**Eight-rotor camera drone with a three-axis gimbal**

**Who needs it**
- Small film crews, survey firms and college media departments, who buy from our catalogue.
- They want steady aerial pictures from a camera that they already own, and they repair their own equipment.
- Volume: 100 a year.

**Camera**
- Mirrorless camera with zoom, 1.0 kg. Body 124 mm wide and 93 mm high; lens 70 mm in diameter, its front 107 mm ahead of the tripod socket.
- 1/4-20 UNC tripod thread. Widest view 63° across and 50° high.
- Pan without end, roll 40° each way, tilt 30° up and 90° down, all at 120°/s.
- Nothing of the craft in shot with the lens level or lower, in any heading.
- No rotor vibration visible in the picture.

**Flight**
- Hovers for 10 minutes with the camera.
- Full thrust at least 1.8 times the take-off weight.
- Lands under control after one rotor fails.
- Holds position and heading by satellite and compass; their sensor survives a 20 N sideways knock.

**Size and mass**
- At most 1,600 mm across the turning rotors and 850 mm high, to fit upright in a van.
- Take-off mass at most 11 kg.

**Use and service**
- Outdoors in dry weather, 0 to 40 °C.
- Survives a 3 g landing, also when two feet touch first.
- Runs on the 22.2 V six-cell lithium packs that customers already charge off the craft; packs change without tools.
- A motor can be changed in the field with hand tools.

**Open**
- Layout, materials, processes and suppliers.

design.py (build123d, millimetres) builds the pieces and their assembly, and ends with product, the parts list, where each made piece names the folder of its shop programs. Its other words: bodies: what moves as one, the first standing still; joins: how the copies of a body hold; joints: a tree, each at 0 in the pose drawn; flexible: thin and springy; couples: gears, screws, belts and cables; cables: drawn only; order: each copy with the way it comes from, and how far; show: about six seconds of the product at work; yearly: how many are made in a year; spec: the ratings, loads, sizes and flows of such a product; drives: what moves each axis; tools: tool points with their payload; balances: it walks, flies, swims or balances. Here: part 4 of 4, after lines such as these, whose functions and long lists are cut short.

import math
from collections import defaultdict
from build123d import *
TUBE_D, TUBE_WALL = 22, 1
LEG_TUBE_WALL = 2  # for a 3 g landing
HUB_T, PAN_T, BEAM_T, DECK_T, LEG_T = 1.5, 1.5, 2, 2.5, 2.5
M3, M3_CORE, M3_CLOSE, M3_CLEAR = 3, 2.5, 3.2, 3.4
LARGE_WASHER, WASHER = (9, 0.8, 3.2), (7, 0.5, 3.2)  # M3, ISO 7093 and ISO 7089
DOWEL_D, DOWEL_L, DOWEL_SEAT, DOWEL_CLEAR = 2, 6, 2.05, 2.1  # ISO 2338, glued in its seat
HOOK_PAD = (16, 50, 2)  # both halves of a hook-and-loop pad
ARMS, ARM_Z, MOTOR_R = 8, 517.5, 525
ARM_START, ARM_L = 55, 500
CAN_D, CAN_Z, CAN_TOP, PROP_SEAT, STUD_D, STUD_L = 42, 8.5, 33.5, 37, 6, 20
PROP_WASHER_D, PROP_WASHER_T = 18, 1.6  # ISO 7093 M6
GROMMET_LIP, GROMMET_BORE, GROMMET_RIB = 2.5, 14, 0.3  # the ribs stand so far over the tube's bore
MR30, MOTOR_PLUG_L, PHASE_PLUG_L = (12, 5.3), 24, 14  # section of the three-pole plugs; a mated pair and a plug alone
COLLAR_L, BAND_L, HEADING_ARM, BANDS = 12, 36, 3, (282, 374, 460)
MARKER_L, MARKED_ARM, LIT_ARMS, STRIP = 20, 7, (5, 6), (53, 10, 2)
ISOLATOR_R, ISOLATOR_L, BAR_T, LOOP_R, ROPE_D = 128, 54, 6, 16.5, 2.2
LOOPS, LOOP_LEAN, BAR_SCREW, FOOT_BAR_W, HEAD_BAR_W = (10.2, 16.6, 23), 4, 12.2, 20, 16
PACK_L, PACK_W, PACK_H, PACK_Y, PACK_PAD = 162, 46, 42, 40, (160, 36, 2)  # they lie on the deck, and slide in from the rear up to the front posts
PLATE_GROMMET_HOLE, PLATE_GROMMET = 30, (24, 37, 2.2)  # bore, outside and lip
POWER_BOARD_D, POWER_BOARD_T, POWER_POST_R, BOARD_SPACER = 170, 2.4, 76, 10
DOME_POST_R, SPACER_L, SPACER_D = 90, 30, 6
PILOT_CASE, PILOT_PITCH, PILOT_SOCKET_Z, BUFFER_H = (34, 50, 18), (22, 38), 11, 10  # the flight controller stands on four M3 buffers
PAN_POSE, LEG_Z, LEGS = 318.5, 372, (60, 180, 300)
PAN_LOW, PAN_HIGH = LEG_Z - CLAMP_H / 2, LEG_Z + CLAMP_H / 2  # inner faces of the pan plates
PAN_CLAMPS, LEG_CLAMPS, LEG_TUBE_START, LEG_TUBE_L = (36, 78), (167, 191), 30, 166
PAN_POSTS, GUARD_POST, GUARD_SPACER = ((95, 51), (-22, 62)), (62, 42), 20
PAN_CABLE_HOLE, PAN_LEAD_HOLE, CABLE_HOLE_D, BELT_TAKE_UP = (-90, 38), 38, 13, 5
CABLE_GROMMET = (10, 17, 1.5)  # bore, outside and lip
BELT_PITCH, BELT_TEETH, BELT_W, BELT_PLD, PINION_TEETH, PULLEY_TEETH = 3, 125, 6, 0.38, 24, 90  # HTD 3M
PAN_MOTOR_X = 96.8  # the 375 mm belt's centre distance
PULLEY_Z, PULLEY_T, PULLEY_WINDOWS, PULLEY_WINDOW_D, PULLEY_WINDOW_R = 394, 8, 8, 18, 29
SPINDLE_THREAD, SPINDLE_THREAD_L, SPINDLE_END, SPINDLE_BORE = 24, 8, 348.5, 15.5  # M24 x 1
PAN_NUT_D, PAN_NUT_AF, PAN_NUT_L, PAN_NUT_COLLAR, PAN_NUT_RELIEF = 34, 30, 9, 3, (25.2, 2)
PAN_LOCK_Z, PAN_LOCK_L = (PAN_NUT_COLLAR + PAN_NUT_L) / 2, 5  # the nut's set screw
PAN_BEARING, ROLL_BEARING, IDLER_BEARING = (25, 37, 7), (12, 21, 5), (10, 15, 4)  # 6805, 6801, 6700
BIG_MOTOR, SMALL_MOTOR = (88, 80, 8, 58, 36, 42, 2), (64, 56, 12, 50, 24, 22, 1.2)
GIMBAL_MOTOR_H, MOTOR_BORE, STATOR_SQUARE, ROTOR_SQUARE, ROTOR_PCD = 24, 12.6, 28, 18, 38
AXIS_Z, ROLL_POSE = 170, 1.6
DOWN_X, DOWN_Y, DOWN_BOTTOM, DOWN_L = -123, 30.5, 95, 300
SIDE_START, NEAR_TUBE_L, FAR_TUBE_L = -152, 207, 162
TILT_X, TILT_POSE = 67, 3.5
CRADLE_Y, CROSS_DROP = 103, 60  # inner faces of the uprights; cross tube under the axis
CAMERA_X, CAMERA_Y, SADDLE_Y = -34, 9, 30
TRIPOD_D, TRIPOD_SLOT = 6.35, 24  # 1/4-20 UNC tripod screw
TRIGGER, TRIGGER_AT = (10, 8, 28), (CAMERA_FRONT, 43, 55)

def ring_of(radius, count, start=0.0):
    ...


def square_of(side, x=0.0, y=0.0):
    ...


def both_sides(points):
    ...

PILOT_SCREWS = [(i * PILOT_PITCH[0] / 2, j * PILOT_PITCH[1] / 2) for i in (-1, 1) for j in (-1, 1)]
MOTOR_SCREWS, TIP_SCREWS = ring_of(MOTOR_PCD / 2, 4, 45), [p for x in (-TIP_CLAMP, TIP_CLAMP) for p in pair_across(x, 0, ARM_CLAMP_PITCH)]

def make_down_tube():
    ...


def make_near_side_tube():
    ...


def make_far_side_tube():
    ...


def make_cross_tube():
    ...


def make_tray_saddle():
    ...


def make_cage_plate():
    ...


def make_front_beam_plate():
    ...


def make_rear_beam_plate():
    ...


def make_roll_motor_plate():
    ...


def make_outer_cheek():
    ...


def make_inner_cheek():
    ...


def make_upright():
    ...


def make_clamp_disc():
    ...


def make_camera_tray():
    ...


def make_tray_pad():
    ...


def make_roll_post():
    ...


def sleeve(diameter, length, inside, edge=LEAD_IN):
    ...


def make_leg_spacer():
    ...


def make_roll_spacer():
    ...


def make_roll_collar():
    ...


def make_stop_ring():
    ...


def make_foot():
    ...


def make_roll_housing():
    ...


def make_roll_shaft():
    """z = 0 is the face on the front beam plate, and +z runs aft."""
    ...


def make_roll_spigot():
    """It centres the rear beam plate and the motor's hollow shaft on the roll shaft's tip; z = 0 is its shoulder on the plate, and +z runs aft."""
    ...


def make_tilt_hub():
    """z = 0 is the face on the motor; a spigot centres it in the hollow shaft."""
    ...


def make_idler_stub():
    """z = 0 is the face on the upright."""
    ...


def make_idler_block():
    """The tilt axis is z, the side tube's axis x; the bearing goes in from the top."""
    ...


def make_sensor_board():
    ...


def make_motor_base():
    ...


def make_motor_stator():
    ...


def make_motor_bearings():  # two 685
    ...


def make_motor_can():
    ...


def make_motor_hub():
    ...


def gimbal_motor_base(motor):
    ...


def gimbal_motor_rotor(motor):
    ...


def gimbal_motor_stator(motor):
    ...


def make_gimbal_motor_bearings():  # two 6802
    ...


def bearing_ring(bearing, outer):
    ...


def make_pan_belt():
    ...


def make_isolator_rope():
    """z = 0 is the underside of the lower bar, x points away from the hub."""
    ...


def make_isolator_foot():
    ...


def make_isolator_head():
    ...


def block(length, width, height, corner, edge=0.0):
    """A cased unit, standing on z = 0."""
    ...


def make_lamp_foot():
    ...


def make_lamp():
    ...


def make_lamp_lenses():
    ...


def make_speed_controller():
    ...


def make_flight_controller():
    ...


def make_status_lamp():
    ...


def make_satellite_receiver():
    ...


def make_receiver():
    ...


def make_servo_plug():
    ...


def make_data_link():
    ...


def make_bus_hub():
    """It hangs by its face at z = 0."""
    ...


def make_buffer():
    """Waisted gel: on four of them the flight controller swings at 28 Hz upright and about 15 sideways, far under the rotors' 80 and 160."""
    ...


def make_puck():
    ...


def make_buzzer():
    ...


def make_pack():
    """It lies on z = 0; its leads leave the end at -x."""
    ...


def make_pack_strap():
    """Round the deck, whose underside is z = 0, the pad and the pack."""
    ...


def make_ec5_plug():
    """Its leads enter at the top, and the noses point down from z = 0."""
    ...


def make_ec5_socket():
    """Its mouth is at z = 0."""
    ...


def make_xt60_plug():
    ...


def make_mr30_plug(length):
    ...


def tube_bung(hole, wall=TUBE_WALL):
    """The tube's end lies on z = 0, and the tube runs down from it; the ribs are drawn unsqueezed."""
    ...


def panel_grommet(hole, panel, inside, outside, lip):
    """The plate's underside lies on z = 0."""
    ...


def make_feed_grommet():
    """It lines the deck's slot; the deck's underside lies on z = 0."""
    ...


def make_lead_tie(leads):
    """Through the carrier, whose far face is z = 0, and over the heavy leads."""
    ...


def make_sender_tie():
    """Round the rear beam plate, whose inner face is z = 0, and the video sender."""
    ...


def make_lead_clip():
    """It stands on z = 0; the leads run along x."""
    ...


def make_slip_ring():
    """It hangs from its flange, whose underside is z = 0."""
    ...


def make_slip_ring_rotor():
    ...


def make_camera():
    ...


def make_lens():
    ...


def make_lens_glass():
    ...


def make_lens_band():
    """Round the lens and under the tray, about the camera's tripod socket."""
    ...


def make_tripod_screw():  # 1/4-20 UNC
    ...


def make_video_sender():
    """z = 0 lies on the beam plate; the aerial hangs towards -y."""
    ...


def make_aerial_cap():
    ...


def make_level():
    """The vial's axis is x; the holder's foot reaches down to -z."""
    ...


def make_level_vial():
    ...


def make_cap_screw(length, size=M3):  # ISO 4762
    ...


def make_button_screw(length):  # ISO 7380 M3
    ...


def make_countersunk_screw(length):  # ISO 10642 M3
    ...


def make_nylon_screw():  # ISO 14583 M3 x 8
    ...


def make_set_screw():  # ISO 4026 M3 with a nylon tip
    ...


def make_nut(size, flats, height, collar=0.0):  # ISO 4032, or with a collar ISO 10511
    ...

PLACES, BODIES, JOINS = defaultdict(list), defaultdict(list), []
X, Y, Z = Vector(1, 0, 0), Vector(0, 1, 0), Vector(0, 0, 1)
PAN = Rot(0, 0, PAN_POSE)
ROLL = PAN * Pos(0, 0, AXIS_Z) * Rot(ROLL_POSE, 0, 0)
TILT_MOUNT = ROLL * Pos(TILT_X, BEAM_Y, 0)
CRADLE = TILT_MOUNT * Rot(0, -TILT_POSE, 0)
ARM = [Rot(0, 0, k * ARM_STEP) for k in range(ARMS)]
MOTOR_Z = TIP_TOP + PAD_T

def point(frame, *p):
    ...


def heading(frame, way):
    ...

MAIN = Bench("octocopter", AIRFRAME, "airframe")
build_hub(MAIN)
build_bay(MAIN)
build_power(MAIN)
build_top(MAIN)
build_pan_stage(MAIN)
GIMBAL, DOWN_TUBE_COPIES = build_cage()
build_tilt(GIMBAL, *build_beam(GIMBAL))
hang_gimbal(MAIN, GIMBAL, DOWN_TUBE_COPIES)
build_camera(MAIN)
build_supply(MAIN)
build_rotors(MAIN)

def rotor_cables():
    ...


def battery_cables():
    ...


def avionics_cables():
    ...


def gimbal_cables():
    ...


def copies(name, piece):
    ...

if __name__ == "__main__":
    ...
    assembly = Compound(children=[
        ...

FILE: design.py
        *copies("Leg spacer", make_leg_spacer()),  # Leg spacer
        *copies("Foot", make_foot()),  # Foot
        *copies("Down tube", make_down_tube()),  # Down tube
        *copies("Stop ring", make_stop_ring()),  # Stop ring
        *copies("Cage plate", make_cage_plate()),  # Cage plate
        *copies("Roll housing", make_roll_housing()),  # Roll housing
        *copies("Roll spacer", make_roll_spacer()),  # Roll spacer
        *copies("Roll collar", make_roll_collar()),  # Roll collar
        *copies("Roll shaft", make_roll_shaft()),  # Roll shaft
        *copies("Roll spigot", make_roll_spigot()),  # Roll spigot
        *copies("Roll post", make_roll_post()),  # Roll post
        *copies("Roll motor plate", make_roll_motor_plate()),  # Roll motor plate
        *copies("Front beam plate", make_front_beam_plate()),  # Front beam plate
        *copies("Rear beam plate", make_rear_beam_plate()),  # Rear beam plate
        *copies("Near side tube", make_near_side_tube()),  # Near side tube
        *copies("Far side tube", make_far_side_tube()),  # Far side tube
        *copies("Outer cheek", make_outer_cheek()),  # Outer cheek
        *copies("Inner cheek", make_inner_cheek()),  # Inner cheek
        *copies("Tilt hub", make_tilt_hub()),  # Tilt hub
        *copies("Idler block", make_idler_block()),  # Idler block
        *copies("Idler stub", make_idler_stub()),  # Idler stub
        *copies("Upright", make_upright()),  # Upright
        *copies("Clamp disc", make_clamp_disc()),  # Clamp disc
        *copies("Cross tube", make_cross_tube()),  # Cross tube
        *copies("Tray saddle", make_tray_saddle()),  # Tray saddle
        *copies("Camera tray", make_camera_tray()),  # Camera tray
        *copies("Tray pad", make_tray_pad()),  # Tray pad
        *copies("Sensor board", make_sensor_board()),  # Sensor board
        *copies("Motor base", make_motor_base()),  # Motor base
        *copies("Motor stator", make_motor_stator()),  # Motor stator
        *copies("Motor bearings", make_motor_bearings()),  # Motor bearings
        *copies("Motor can", make_motor_can()),  # Motor can
        *copies("Motor hub", make_motor_hub()),  # Motor hub
        *copies("Propeller washer", sleeve(PROP_WASHER_D, PROP_WASHER_T, 6.4, 0.1)),  # Propeller washer
        *copies("Propeller nut", make_nut(STUD_D, 10, 5.2, 1.8)),  # Propeller nut
        *copies("Grommet", tube_bung(GROMMET_BORE)),  # Grommet
        *copies("Tube plug", tube_bung(0, LEG_TUBE_WALL)),  # Tube plug
        *copies("Plate grommet", panel_grommet(PLATE_GROMMET_HOLE, HUB_T, *PLATE_GROMMET)),  # Plate grommet
        *copies("Cable grommet", panel_grommet(CABLE_HOLE_D, PAN_T, *CABLE_GROMMET)),  # Cable grommet
        *copies("Feed grommet", make_feed_grommet()),  # Feed grommet
        *copies("Cable tie", make_lead_tie(2)),  # Cable tie
        *copies("Auxiliary tie", make_lead_tie(1)),  # Auxiliary tie
        *copies("Sender tie", make_sender_tie()),  # Sender tie
        *copies("Lead clip", make_lead_clip()),  # Lead clip
        *copies("Motor plug", make_mr30_plug(MOTOR_PLUG_L)),  # Motor plug
        *copies("Phase plug", make_mr30_plug(PHASE_PLUG_L)),  # Phase plug
        *copies("Root collar", sleeve(TUBE_D + 2, COLLAR_L, TUBE_D + 0.05)),  # Root collar
        *copies("Heading band", sleeve(TUBE_D + 0.8, BAND_L, TUBE_D + 0.05, 0.1)),  # Heading band
        *copies("Marker band", sleeve(TUBE_D + 0.8, MARKER_L, TUBE_D + 0.05, 0.1)),  # Marker band
        *copies("Isolator foot", make_isolator_foot()),  # Isolator foot
        *copies("Isolator rope", make_isolator_rope()),  # Isolator rope
        *copies("Isolator head", make_isolator_head()),  # Isolator head
        *copies("Lamp foot", make_lamp_foot()),  # Lamp foot
        *copies("Lamp", make_lamp()),  # Lamp
        *copies("Lamp lenses", make_lamp_lenses()),  # Lamp lenses
        *copies("Light strip", block(*STRIP, 1)),  # Light strip
        *copies("Speed controller", make_speed_controller()),  # Speed controller
        *copies("Flight controller", make_flight_controller()),  # Flight controller
        *copies("Buffer", make_buffer()),  # Buffer
        *copies("Status lamp", make_status_lamp()),  # Status lamp
        *copies("Satellite receiver", make_satellite_receiver()),  # Satellite receiver
        *copies("Bus hub", make_bus_hub()),  # Bus hub
        *copies("Data link", make_data_link()),  # Data link
        *copies("Receiver", make_receiver()),  # Receiver
        *copies("Servo plug", make_servo_plug()),  # Servo plug
        *copies("Regulator", block(20, 38, 12, 2, 1)),  # Regulator
        *copies("Buzzer", make_buzzer()),  # Buzzer
        *copies("GPS puck", make_puck()),  # GPS puck
        *copies("Flight pack", make_pack()),  # Flight pack
        *copies("Pack strap", make_pack_strap()),  # Pack strap
        *copies("Pack pad", block(*PACK_PAD, 2)),  # Pack pad
        *copies("Hook pad", block(*HOOK_PAD, 1)),  # Hook pad
        *copies("EC5 socket", make_ec5_socket()),  # EC5 socket
        *copies("EC5 plug", make_ec5_plug()),  # EC5 plug
        *copies("XT60 plug", make_xt60_plug()),  # XT60 plug
        *copies("Pan motor base", gimbal_motor_base(BIG_MOTOR)),  # Pan motor base
        *copies("Pan motor stator", gimbal_motor_stator(BIG_MOTOR)),  # Pan motor stator
        *copies("Pan motor bearings", make_gimbal_motor_bearings()),  # Pan motor bearings
        *copies("Pan motor rotor", gimbal_motor_rotor(BIG_MOTOR)),  # Pan motor rotor
        *copies("Roll motor base", gimbal_motor_base(SMALL_MOTOR)),  # Roll motor base
        *copies("Roll motor stator", gimbal_motor_stator(SMALL_MOTOR)),  # Roll motor stator
        *copies("Roll motor bearings", make_gimbal_motor_bearings()),  # Roll motor bearings
        *copies("Roll motor rotor", gimbal_motor_rotor(SMALL_MOTOR)),  # Roll motor rotor
        *copies("Tilt motor base", gimbal_motor_base(BIG_MOTOR)),  # Tilt motor base
        *copies("Tilt motor stator", gimbal_motor_stator(BIG_MOTOR)),  # Tilt motor stator
        *copies("Tilt motor bearings", make_gimbal_motor_bearings()),  # Tilt motor bearings
        *copies("Tilt motor rotor", gimbal_motor_rotor(BIG_MOTOR)),  # Tilt motor rotor
        *copies("Pan bearing inner ring", bearing_ring(PAN_BEARING, False)),  # Pan bearing inner ring
        *copies("Pan bearing outer ring", bearing_ring(PAN_BEARING, True)),  # Pan bearing outer ring
        *copies("Roll bearing inner ring", bearing_ring(ROLL_BEARING, False)),  # Roll bearing inner ring
        *copies("Roll bearing outer ring", bearing_ring(ROLL_BEARING, True)),  # Roll bearing outer ring
        *copies("Idler bearing inner ring", bearing_ring(IDLER_BEARING, False)),  # Idler bearing inner ring
        *copies("Idler bearing outer ring", bearing_ring(IDLER_BEARING, True)),  # Idler bearing outer ring
        *copies("Pan belt", make_pan_belt()),  # Pan belt
        *copies("Slip ring", make_slip_ring()),  # Slip ring
        *copies("Slip ring rotor", make_slip_ring_rotor()),  # Slip ring rotor
        *copies("Camera", make_camera()),  # Camera
        *copies("Lens", make_lens()),  # Lens
        *copies("Lens glass", make_lens_glass()),  # Lens glass
        *copies("Lens band", make_lens_band()),  # Lens band
        *copies("Tripod screw", make_tripod_screw()),  # Tripod screw
        *copies("Shutter trigger", block(*TRIGGER, 2, 1)),  # Shutter trigger
        *copies("Video sender", make_video_sender()),  # Video sender
        *copies("Aerial cap", make_aerial_cap()),  # Aerial cap
        *copies("Level", make_level()),  # Level
        *copies("Level vial", make_level_vial()),  # Level vial
        *copies("Long spacer", sleeve(SPACER_D, SPACER_L, M3, 0.2)),  # Long spacer
        *copies("Board spacer", sleeve(SPACER_D, BOARD_SPACER, M3, 0.2)),  # Board spacer
        *copies("Guard spacer", sleeve(SPACER_D, GUARD_SPACER, M3_CLOSE, 0.2)),  # Guard spacer
        *copies("Large washer M3", sleeve(*LARGE_WASHER, 0.05)),  # Large washer M3
        *copies("Washer M3", sleeve(*WASHER, 0.05)),  # Washer M3
        *copies("Nylon screw", make_nylon_screw()),  # Nylon screw
        *copies("Dowel", sleeve(DOWEL_D, DOWEL_L, 0, 0.2)),  # Dowel
        *copies("Nut", make_nut(M3, 5.5, 2.4)),  # Nut
        *copies("Lock nut", make_nut(M3, 5.5, 2.4, 1.6)),  # Lock nut
        *copies("Set screw", make_set_screw()),  # Set screw
        *copies("Mast screw", make_cap_screw(10)),  # Mast screw
        *copies("Cap screw M3x8", make_cap_screw(8)),  # Cap screw M3x8
        *copies("Cap screw M3x12", make_cap_screw(12)),  # Cap screw M3x12
        *copies("Cap screw M3x25", make_cap_screw(25)),  # Cap screw M3x25
        *copies("Cap screw M3x35", make_cap_screw(35)),  # Cap screw M3x35
        *copies("Cap screw M3x40", make_cap_screw(40)),  # Cap screw M3x40
        *copies("Cap screw M4x12", make_cap_screw(12, 4)),  # Cap screw M4x12
        *copies("Leg root screw", make_cap_screw(35)),  # Leg root screw
        *copies("Button screw M3x6", make_button_screw(6)),  # Button screw M3x6
        *copies("Button screw M3x8", make_button_screw(8)),  # Button screw M3x8
        *copies("Button screw M3x10", make_button_screw(10)),  # Button screw M3x10
        *copies("Button screw M3x12", make_button_screw(12)),  # Button screw M3x12
        *copies("Button screw M3x18", make_button_screw(18)),  # Button screw M3x18
        *copies("Button screw M3x22", make_button_screw(22)),  # Button screw M3x22
        *copies("Button screw M3x25", make_button_screw(25)),  # Button screw M3x25
        *copies("Button screw M3x30", make_button_screw(30)),  # Button screw M3x30
        *copies("Button screw M3x35", make_button_screw(35)),  # Button screw M3x35
        *copies("Countersunk screw M3x8", make_countersunk_screw(8)),  # Countersunk screw M3x8
    ])

# The small plates, which are short or loaded in their plane, bear their loads in black phenolic laminate
CARBON_BLACK = "#232427 plastic"
LAMINATE = ("phenolic laminate", CARBON_BLACK)
RED, BLACK, BRIGHT, BARE = (("aluminium 6061-T6", finish) for finish in ("red anodised", "black anodised", "clear anodised", "aluminium"))
STRONG = ("aluminium 7075-T6", "aluminium")
BOARD = ("FR4", "black plastic")
PROPELLER, IDLER_UNIT = "multirotor propeller 15 x 5.5, {}, glass-filled nylon, balanced, bore 6, 9600 rpm", "ball bearing 6700, 10 x 15 x 4, shielded"
ROTOR_MOTOR = "brushless outrunner motor 3515, 350 KV, 22.2 V 25 A 550 W, M6 propeller stud"
BIG_GIMBAL_MOTOR = "brushless gimbal motor 8008, 36N42P, 22.2 V 1.2 A, 0.5 N m, hollow shaft"
SMALL_GIMBAL_MOTOR = "brushless gimbal motor 5612, 24N22P, 22.2 V 1.2 A, 0.45 N m, hollow shaft"
ISOLATOR, LAMP = "wire rope isolator, six loops of 2.2 mm, 54 x 39", "LED navigation lamp 24 V 1 W, three lenses, adhesive foot"
SLIP_RING, CAMERA_UNIT = "capsule slip ring 15.4 x 20 with flange, 6 circuits of 2 A, flying leads", "mirrorless camera Lumix GH series with 14-140 mm lens and its own battery"
VIDEO_SENDER, SPIRIT_LEVEL = "video transmitter 5.8 GHz 7 to 36 V 2 W with mushroom aerial", "spirit level vial 9 x 28 in holder"


def made(name, stuff, **more):
    return {"folder": name.lower().replace(" ", "_"), "material": stuff[0], "finish": stuff[1], **more}


def bought(name, material, finish, grams, threads=None):
    return {"bought": name, "material": material, "finish": finish, "grams": grams, **({"threads": threads} if threads else {})}


def carbon_tube(length, wall=TUBE_WALL):
    grams = round(math.pi * (TUBE_D - wall) * wall * length * 0.00155, 1)
    return bought(f"roll-wrapped carbon fibre tube {TUBE_D} x {TUBE_D - 2 * wall}, 70 GPa, cut to {length}", "carbon fibre", CARBON_BLACK, grams)


def stainless(name):
    return {"bought": name, "finish": "stainless steel"}


def thread(male, d, pitch, start, end):
    return {"male": male, "d": d, "pitch": pitch, "from": list(start), "to": list(end)}


def female(points, z0, z1):
    return [thread(False, M3, 0.5, (*p, z0), (*p, z1)) for p in points]


def hinge(name, on, moves, frame, axis, **more):
    return {"name": name, "type": "hinge", "on": on, "moves": moves, "at": point(frame, 0, 0, 0), "axis": heading(frame, axis), **more}


def fly(turns, **gimbal):
    """Every rotor in its own sense, and the gimbal's axes."""
    return {**{f"rotor {k + 1}": (1 if k % 2 else -1) * 360 * turns for k in range(ARMS)}, **gimbal}


STATOR_THREADS = female(square_of(STATOR_SQUARE), 0, 4)
ROTOR_THREADS = female(square_of(ROTOR_SQUARE) + ring_of(ROTOR_PCD / 2, 8), GIMBAL_MOTOR_H, GIMBAL_MOTOR_H - 4)
PAN_RATIO = PULLEY_TEETH / PINION_TEETH
MADE = {
    LAMINATE: ["Motor plate", "Motor pad", "Dome deck", "Tier plate", "Belt guard", "Cage plate", "Roll motor plate", "Outer cheek", "Inner cheek", "Upright", "Clamp disc", "Camera tray"],
    RED: ["Arm clamp", "Tapped arm clamp", "Hanger post", "Deck post", "Pan housing", "Frame post", "Gimbal clamp", "Tapped gimbal clamp", "Leg clamp", "Tapped leg clamp",
        "Roll housing", "Idler block", "Idler stub", "Tray saddle"],
    BLACK: ["Lower centre plate", "Upper centre plate", "Carrier plate", "Battery deck", "Lower pan plate", "Upper pan plate", "Leg plate", "Front beam plate", "Rear beam plate",
        "Mast foot", "Mast head", "Pan pulley", "Roll post", "Tilt hub", "Stop ring"],
    BOARD: ["Power board", "Gimbal board", "Sensor board"],
    ("PC", "clear"): ["Dome"],
    BRIGHT: ["Pan pinion", "Mast backing"],
    (STRONG[0], BRIGHT[1]): ["Mast"],
    BARE: ["Pan spacer", "Pinion flange", "Leg spacer", "Roll spacer", "Roll collar"],
    ("acetal (POM)", "#e8323c plastic"): ["Foot"],
    STRONG: ["Roll shaft", "Roll spigot"],
    ("cork", "#c49a78 plastic"): ["Tray pad"],
}

product = {
    "name": "Octocopter camera drone with three-axis gimbal",
    "yearly": 100,
    "pieces": {
        **{name: made(name, stuff) for stuff, names in MADE.items() for name in names},
        "Pan spindle": made("Pan spindle", STRONG, threads=[thread(True, SPINDLE_THREAD, 1, (0, 0, SPINDLE_END - PULLEY_Z - PULLEY_T), (0, 0, SPINDLE_END + SPINDLE_THREAD_L - PULLEY_Z - PULLEY_T))]),
        "Pan nut": made("Pan nut", STRONG, threads=[thread(False, SPINDLE_THREAD, 1, (0, 0, PAN_NUT_RELIEF[1]), (0, 0, PAN_NUT_L)),
                                                    thread(False, M3, 0.5, (0, PAN_NUT_D / 2, PAN_LOCK_Z), (0, SPINDLE_THREAD / 2, PAN_LOCK_Z))]),
        # An arm's tip rises 3.1 mm at full thrust, and its first mode lies at 31 Hz
        "Arm tube": carbon_tube(ARM_L),
        "Leg tube": carbon_tube(LEG_TUBE_L, LEG_TUBE_WALL),
        "Down tube": carbon_tube(DOWN_L),
        "Near side tube": carbon_tube(NEAR_TUBE_L),
        "Far side tube": carbon_tube(FAR_TUBE_L),
        "Cross tube": carbon_tube(2 * CRADLE_Y),

        "Clockwise propeller": bought(PROPELLER.format("clockwise"), "PA6-GF30", "#7f879b plastic", 30),
        "Anticlockwise propeller": bought(PROPELLER.format("anticlockwise"), "PA6-GF30", "#7f879b plastic", 30),
        "Motor base": bought(ROTOR_MOTOR, "aluminium", "#b9b5a8 paint", 20, female(MOTOR_SCREWS, 0, 4)),
        "Motor stator": bought(ROTOR_MOTOR, "copper on silicon steel", "copper", 84),
        "Motor bearings": bought(ROTOR_MOTOR, "steel", "steel", 4),
        "Motor can": bought(ROTOR_MOTOR, "steel", "#b3ad98 paint", 52),
        "Motor hub": bought(ROTOR_MOTOR, "steel", "black anodised", 18, [thread(True, STUD_D, 1, (0, 0, PROP_SEAT), (0, 0, PROP_SEAT + STUD_L))]),
        "Propeller washer": bought("large or penny washer ISO7093 M6, 18 x 1.6, blackened steel", "steel", "blackened steel", 2.8),
        "Propeller nut": {"bought": "ISO7040 M6", "finish": "blackened steel"},
        "Grommet": bought("ribbed open grommet for tube 22 x 1, hole 14", "rubber", "black rubber", 1.3),
        "Tube plug": bought("ribbed end plug for tube 22 x 2", "rubber", "black rubber", 1.8),
        "Plate grommet": {**bought("rubber grommet for a 30 mm hole, 30 x 24, 1.5 mm panel", "rubber", "black rubber", 4.22), "flexible": True},
        "Cable grommet": {**bought("rubber grommet for a 13 mm hole, 13 x 10, 1.5 mm panel", "rubber", "black rubber", 0.6), "flexible": True},
        "Feed grommet": {**bought("rubber grommet edging for a 2.5 mm panel, cut to 42", "rubber", "black rubber", 0.35), "flexible": True},
        "Cable tie": {**bought("cable tie 2.5 x 100, nylon, 80 N", "pa66", "black plastic", 0.3), "flexible": True},
        "Auxiliary tie": {**bought("cable tie 2.5 x 100, nylon, 80 N", "pa66", "black plastic", 0.3), "flexible": True},
        "Sender tie": {**bought("cable tie 2.5 x 160, nylon, 80 N", "pa66", "black plastic", 0.45), "flexible": True},
        "Lead clip": bought("self-adhesive wire clip 8 x 10, for leads to 3 mm", "PA6", "black plastic", 0.3),
        "Motor plug": bought("three-pole plug and socket MR30, 30 A, polarised", "PA6", "#f2c23c plastic", 2.5),
        "Phase plug": bought("three-pole plug MR30, 30 A, polarised", "PA6", "#f2c23c plastic", 1.3),
        "Root collar": bought("adhesive-lined heat-shrink sleeve 22 x 12, heavy wall", "polyolefin", "#f0d020 plastic", 0.8),
        "Heading band": bought("adhesive-lined heat-shrink sleeve 22 x 36", "polyolefin", "#f5c810 plastic", 1),
        "Marker band": bought("adhesive-lined heat-shrink sleeve 22 x 20", "polyolefin", "#e6e2c0 plastic", 0.6),
        "Isolator foot": bought(ISOLATOR, "aluminium", RED[1], 7, female(both_sides([(0, BAR_SCREW)]), 0, BAR_T)),
        "Isolator rope": bought(ISOLATOR, "stainless steel", "stainless steel", 11),
        "Isolator head": bought(ISOLATOR, "aluminium", RED[1], 8),
        "Lamp foot": bought(LAMP, "ABS", "#dcdcc0 plastic", 1),
        "Lamp": bought(LAMP, "PC", "#7188b8 plastic", 4),
        "Lamp lenses": bought(LAMP, "PC", "white plastic", 0.3),
        "Light strip": bought("LED light strip 24 V 1 W, 53 x 10, self-adhesive", "PC", "white plastic", 1.5),
        "Speed controller": bought("brushless speed controller 6S 30 A, 40 A peak, solder-in, with current sensing and settable limit, MR30 motor socket and heat spreader", "aluminium", "black anodised", 20),
        "Flight controller": bought("flight controller 5 V 1.5 W with gyroscopes, accelerometers, barometer and battery-voltage input", "aluminium", "#8d96a8 paint", 70, female(PILOT_SCREWS, 0, 7)),
        "Buffer": bought("waisted silicone gel buffer 8 x 10 M3, 0.6 N/mm, stud and tapped hole", "silicone", "black rubber", 1.5, [*female([(0, 0)], 0, 4.8), thread(True, M3, 0.5, (0, 0, BUFFER_H), (0, 0, BUFFER_H + 5))]),
        "Receiver": bought("radio receiver 2.4 GHz 5 V 0.3 W with telemetry and three aerials", "ABS", "white plastic", 15),
        "Status lamp": bought("status lamp and USB module 5 V 0.2 W", "ABS", "#b9c6d8 plastic", 5),
        "Satellite receiver": bought("satellite radio receiver 2.4 GHz 5 V 0.1 W with built-in aerial", "ABS", "white plastic", 4),
        "Bus hub": bought("four-way data bus hub 5 V 0.1 W", "ABS", "#6f7580 plastic", 11),
        "Data link": bought("telemetry data link 868 MHz 5 V 0.5 W with built-in aerial", "ABS", "black plastic", 16),
        "Servo plug": bought("three-pole servo plug 2.54, 3 A, polarised", "PA6", "#e0602e plastic", 0.4),
        "Regulator": bought("switching regulator module, 9 to 60 V in, 5 V 3 A out", "ABS", "black plastic", 18),
        "Buzzer": bought("buzzer 5 V 30 mA, 14 mm", "ABS", "#a8adb0 plastic", 2),
        "GPS puck": bought("GPS and compass puck 5 V 0.3 W, 54 mm", "ABS", "#2b2e35 plastic", 28),
        "Flight pack": bought("lithium polymer flight pack 6S 22.2 V 5 Ah 35 C with 10 AWG flying leads and a seven-way balance lead", "lithium polymer", "black plastic", 690),
        "Pack strap": {**bought("hook-and-loop battery strap 16 x 250", "fabric", "black fabric", 3), "flexible": True},
        "Pack pad": bought("self-adhesive non-slip foam rubber strip 36 x 2, cut to 160", "foam", "black rubber", 2),
        "Hook pad": bought("self-adhesive hook-and-loop pad 16 x 50, both halves", "fabric", "black fabric", 0.6),
        "EC5 socket": bought("EC5 battery socket 120 A, polarised", "PA6", "#1d3fb0 plastic", 8),
        "EC5 plug": bought("EC5 battery plug 120 A, polarised", "PA6", "#1d3fb0 plastic", 8),
        "XT60 plug": bought("XT60 plug 60 A, polarised", "PA6", "#f2c23c plastic", 4),
        "Pan motor base": bought(BIG_GIMBAL_MOTOR, "aluminium", BLACK[1], 30, STATOR_THREADS),
        "Pan motor stator": bought(BIG_GIMBAL_MOTOR, "copper on silicon steel", "copper", 118),
        "Pan motor bearings": bought(BIG_GIMBAL_MOTOR, "steel", "steel", 10),
        "Pan motor rotor": bought(BIG_GIMBAL_MOTOR, "aluminium and steel", BLACK[1], 72, ROTOR_THREADS),
        "Roll motor base": bought(SMALL_GIMBAL_MOTOR, "aluminium", BLACK[1], 24, STATOR_THREADS),
        "Roll motor stator": bought(SMALL_GIMBAL_MOTOR, "copper on silicon steel", "copper", 92),
        "Roll motor bearings": bought(SMALL_GIMBAL_MOTOR, "steel", "steel", 10),
        "Roll motor rotor": bought(SMALL_GIMBAL_MOTOR, "aluminium and steel", BLACK[1], 54, ROTOR_THREADS),
        "Tilt motor base": bought(BIG_GIMBAL_MOTOR, "aluminium", BLACK[1], 30, STATOR_THREADS),
        "Tilt motor stator": bought(BIG_GIMBAL_MOTOR, "copper on silicon steel", "copper", 118),
        "Tilt motor bearings": bought(BIG_GIMBAL_MOTOR, "steel", "steel", 10),
        "Tilt motor rotor": bought(BIG_GIMBAL_MOTOR, "aluminium and steel", BLACK[1], 72, ROTOR_THREADS),
        "Pan bearing inner ring": {"bought": "BEARING 6805"},
        "Pan bearing outer ring": {"bought": "BEARING 6805"},
        "Roll bearing inner ring": {"bought": "BEARING 6801"},
        "Roll bearing outer ring": {"bought": "BEARING 6801"},
        "Idler bearing inner ring": bought(IDLER_UNIT, "steel", "steel", 0.8),
        "Idler bearing outer ring": bought(IDLER_UNIT, "steel", "steel", 1.1),
        "Pan belt": {**bought("timing belt round-tooth 3 mm, 6 wide, endless, 375 long, 125 teeth", "rubber", "#8f9792 plastic", 5), "flexible": True},
        "Slip ring": bought(SLIP_RING, "PA6", "black plastic", 5),
        "Slip ring rotor": bought(SLIP_RING, "PA6", "black plastic", 2),
        "Camera": bought(CAMERA_UNIT, "magnesium", "#1e2024 plastic", 550, [thread(False, TRIPOD_D, 1.27, (0, 0, 0), (0, 0, 6.5))]),
        "Lens": bought(CAMERA_UNIT, "aluminium", "#2a2d35 plastic", 370),
        "Lens glass": bought(CAMERA_UNIT, "glass", "#55504e plastic", 90),
        "Lens band": {**bought("rubber band 14 x 1, 200 round", "rubber", "#efe9d6 plastic", 3), "flexible": True},
        "Tripod screw": bought("slotted camera screw 1/4-20 UNC x 9.5", "stainless steel", "stainless steel", 8, [thread(True, TRIPOD_D, 1.27, (0, 0, 0), (0, 0, -9.5))]),
        "Shutter trigger": bought("camera interval trigger with its own 3 V button cell and 2.5 mm remote plug", "PVC", "#3aa6dc plastic", 3),
        "Video sender": bought(VIDEO_SENDER, "aluminium", "black plastic", 26),
        "Aerial cap": bought(VIDEO_SENDER, "ABS", "#30262a plastic", 6),
        "Level": bought(SPIRIT_LEVEL, "ABS", "black plastic", 2),
        "Level vial": bought(SPIRIT_LEVEL, "acrylic", "#b8e890 plastic", 2),
        "Long spacer": bought("aluminium round spacer M3 x 30, threaded, outside 6", "aluminium", "plain aluminium", 1.82, female([(0, 0)], 0, SPACER_L)),
        "Board spacer": bought("aluminium round spacer M3 x 10, threaded, outside 6", "aluminium", "plain aluminium", 0.61, female([(0, 0)], 0, BOARD_SPACER)),
        "Guard spacer": bought("aluminium round spacer M3 x 20, plain, outside 6", "aluminium", RED[1], 1.09),
        "Large washer M3": bought("large or penny washer ISO7093 M3, 9 x 0.8, zinc steel", "steel", "zinc steel", 0.35),
        "Washer M3": stainless("ISO7089 M3"),
        # The eight screws that bear on the polycarbonate dome's flange are nylon, and go in dry at 0.1 N m
        "Nylon screw": bought("nylon pan head screw M3 x 8, hexalobular socket", "PA6", "white plastic", 0.1, [thread(True, M3, 0.5, (0, 0, 0), (0, 0, -8))]),
        "Dowel": {"bought": "ISO2338 2x6"},
        # Steel screws go in with medium thread locker, but for those in the feet's lock nuts. Clamp screws run free in plain nuts or tapped halves,
        # so that 0.3 N m gives each 500 N (0.5 N m at the legs' heads). The root clamps hold between their plates by friction:
        # an arm's take 0.9 N m, and each grips with 600 N against 460 at full thrust; a leg's are of steel 12.9 and take 1.65 N m, and each grips with 1100 N against 590 in a 3 g landing on three feet and 890 on two
        "Nut": stainless("ISO4032 M3"),
        "Lock nut": stainless("ISO10511 M3"),
        "Set screw": bought("set screw M3 x 5 with nylon tip", "stainless steel", "stainless steel", 0.2, [thread(True, M3, 0.5, (0, 0, 0), (0, 0, -PAN_LOCK_L))]),
        "Mast screw": stainless("ISO4762 M3x10"),
        "Cap screw M4x12": stainless("ISO4762 M4x12"),
        "Leg root screw": {"bought": "ISO4762 M3x35", "finish": "blackened steel"},  # strength class 12.9
        "Countersunk screw M3x8": stainless("ISO10642 M3x8"),
        **{f"Cap screw M3x{length}": stainless(f"ISO4762 M3x{length}") for length in (8, 12, 25, 35, 40)},
        **{f"Button screw M3x{length}": stainless(f"ISO7380 M3x{length}") for length in (6, 8, 10, 12, 18, 22, 25, 30, 35)},
    },
    "bodies": dict(BODIES),
    "joins": JOINS,
    "joints": [
        *(hinge(f"rotor {k + 1}", "airframe", f"rotor {k + 1}", arm * Pos(MOTOR_R, 0, MOTOR_Z), Z) for k, arm in enumerate(ARM)),
        # Nothing brakes the gimbal: roll and tilt are balanced, and pan is upright and endless.
        # The controller keeps the ranges: it takes both angles from the cradle's inertial sensor against the one on its own board.
        hinge("pan", "airframe", "pan stage", PAN * Pos(0, 0, LEG_Z), Z),
        hinge("pan rotor", "pan stage", "pan rotor", PAN * Pos(PAN_MOTOR_X, 0, PAN_LOW), Z),
        hinge("roll", "pan stage", "roll frame", ROLL * Pos(DOWN_X, 0, 0), X, range=[-40 - ROLL_POSE, 40 - ROLL_POSE]),
        hinge("tilt", "roll frame", "cradle", TILT_MOUNT, Y, range=[-30 + TILT_POSE, 90 + TILT_POSE]),
    ],
    # The large pulley stands still with the airframe, and the pinion walks round it.
    "couples": [{"follows": "pan rotor", "drive": "pan", "ratio": -PAN_RATIO, "between": ["Pan pinion-1", "Pan pulley-1"], "belt": "Pan belt-1"}],
    "drives": [
        # A rotor hovers at 4800 rpm. Its speed is that of full throttle on full packs, and its peak is the motor's torque at the speed controller's current limit.
        *({"joint": f"rotor {k}", "by": [f"Motor stator-{k}", f"Motor can-{k}"], "rated": 0.3, "peak": 0.58, "speed": 45300} for k in range(1, ARMS + 1)),
        {"joint": "pan", "by": ["Pan motor stator-1", "Pan motor rotor-1"], "rated": 1.2, "peak": 1.8, "speed": 120},
        {"joint": "roll", "by": ["Roll motor stator-1", "Roll motor rotor-1"], "rated": 0.3, "peak": 0.45, "speed": 120},
        {"joint": "tilt", "by": ["Tilt motor stator-1", "Tilt motor rotor-1"], "rated": 0.33, "peak": 0.5, "speed": 120},
    ],
    "tools": [{"on": "Camera tray-1", "at": point(CRADLE, 0, CAMERA_Y, 0), "payload_kg": 1.0}],
    "balances": True,
    # Rail 22.2 V (25.2 full): two 6S packs in parallel, EC5 plugs, 10 AWG leads, power board; 50 A in hover, 200 A at most. The packs are charged and balanced off the craft.
    #   A divider (11 to 1) on the power board gives this voltage to the flight controller by the ribbon: telemetry all the time, buzzer at 21.6 V, automatic landing at 21 V.
    #   Rotor motors 1 to 8 (25 A), 21 A each at full throttle on full packs: speed controllers 1 to 8 (30 A) on the power board, three 16 AWG leads through each arm, an MR30 plug at each end.
    #     As on all such craft, neither the packs nor these circuits have a fuse or cut-off, which would drop it; each controller measures its motor's current, and is set to limit it to 22 A.
    #   Lamps 1 to 8 and the light strips of arms 6 and 7, 45 mA each: fuse F1 (1 A), a socket each at the board's rim. Auxiliary XT60: fuse F4 (5 A).
    #   Gimbal, 3.8 A at most: fuse F3 (4 A), diodes D2 and D3, socket J6, slip ring (two 2 A circuits a pole, two for commands), socket J1 of the gimbal board;
    #     or, on the bench, its own XT60 through that board's 4 A fuse and diode. The power board's diodes keep this supply from the rotors and the packs.
    #   Pan, roll and tilt motors, 1.2 A each: bridges U2, U3 and U4 of the gimbal board, a three-core lead each. Video sender, 0.1 A: gimbal board, twin lead.
    # Rail 5 V, 3 A: regulator behind fuse F2 (2 A); flight controller, which commands the speed controllers by the ribbon.
    #   It feeds GPS puck, status lamp, satellite receiver, buzzer and bus hub by their own leads; the hub feeds receiver and data link. In all 0.6 A.
    # Rail 3.3 V, 0.1 A: regulator of the gimbal board; its processor and frame sensor, and the cradle's sensor board by the lead through the near side tube and the idler.
    # The camera and its trigger run on their own cells; the camera's signal goes to the video sender by a second lead through the idler.
    # There are no brakes, encoders, fans or stop button: a stick command disarms the motors, and pulling the two EC5 plugs isolates them.
    "cables": [*rotor_cables(), *battery_cables(), *avionics_cables(), *gimbal_cables()],
    "order": MAIN.steps,
    "show": [
        {"move": fly(2), "seconds": 1, "steady": True},
        {"move": fly(5, pan=-70, tilt=40), "seconds": 1.5, "steady": True},
        {"move": fly(8, pan=40, roll=25, tilt=90), "seconds": 1.5, "steady": True},
        {"move": fly(11, pan=110, roll=-25, tilt=-20), "seconds": 1.5, "steady": True},
        {"move": fly(13, pan=0, roll=0, tilt=0), "seconds": 1, "steady": True},
    ],
    "spec": {"grams": 8500, "volts": 22.2, "watts": 1120, "run_hours": 0.17, "size": [None, None, 755],
             "loads": [{"on": "Motor plate-1", "newtons": 32, "way": [0, 0, 1]},
                       {"on": "Camera tray-1", "newtons": 30, "way": [0, 0, -1]},  # the camera in a 3 g landing
                       {"on": "Battery deck-1", "newtons": 175, "way": [0, 0, -1]},  # the airframe in a 3 g landing
                       {"on": "Foot-1", "newtons": 145, "way": [0, 0, 1]},  # a 3 g landing on two feet; a leg buckles at 550 N
                       {"on": "GPS puck-1", "newtons": 20, "way": [1, 0, 0]}]},  # a knock on the mast
}
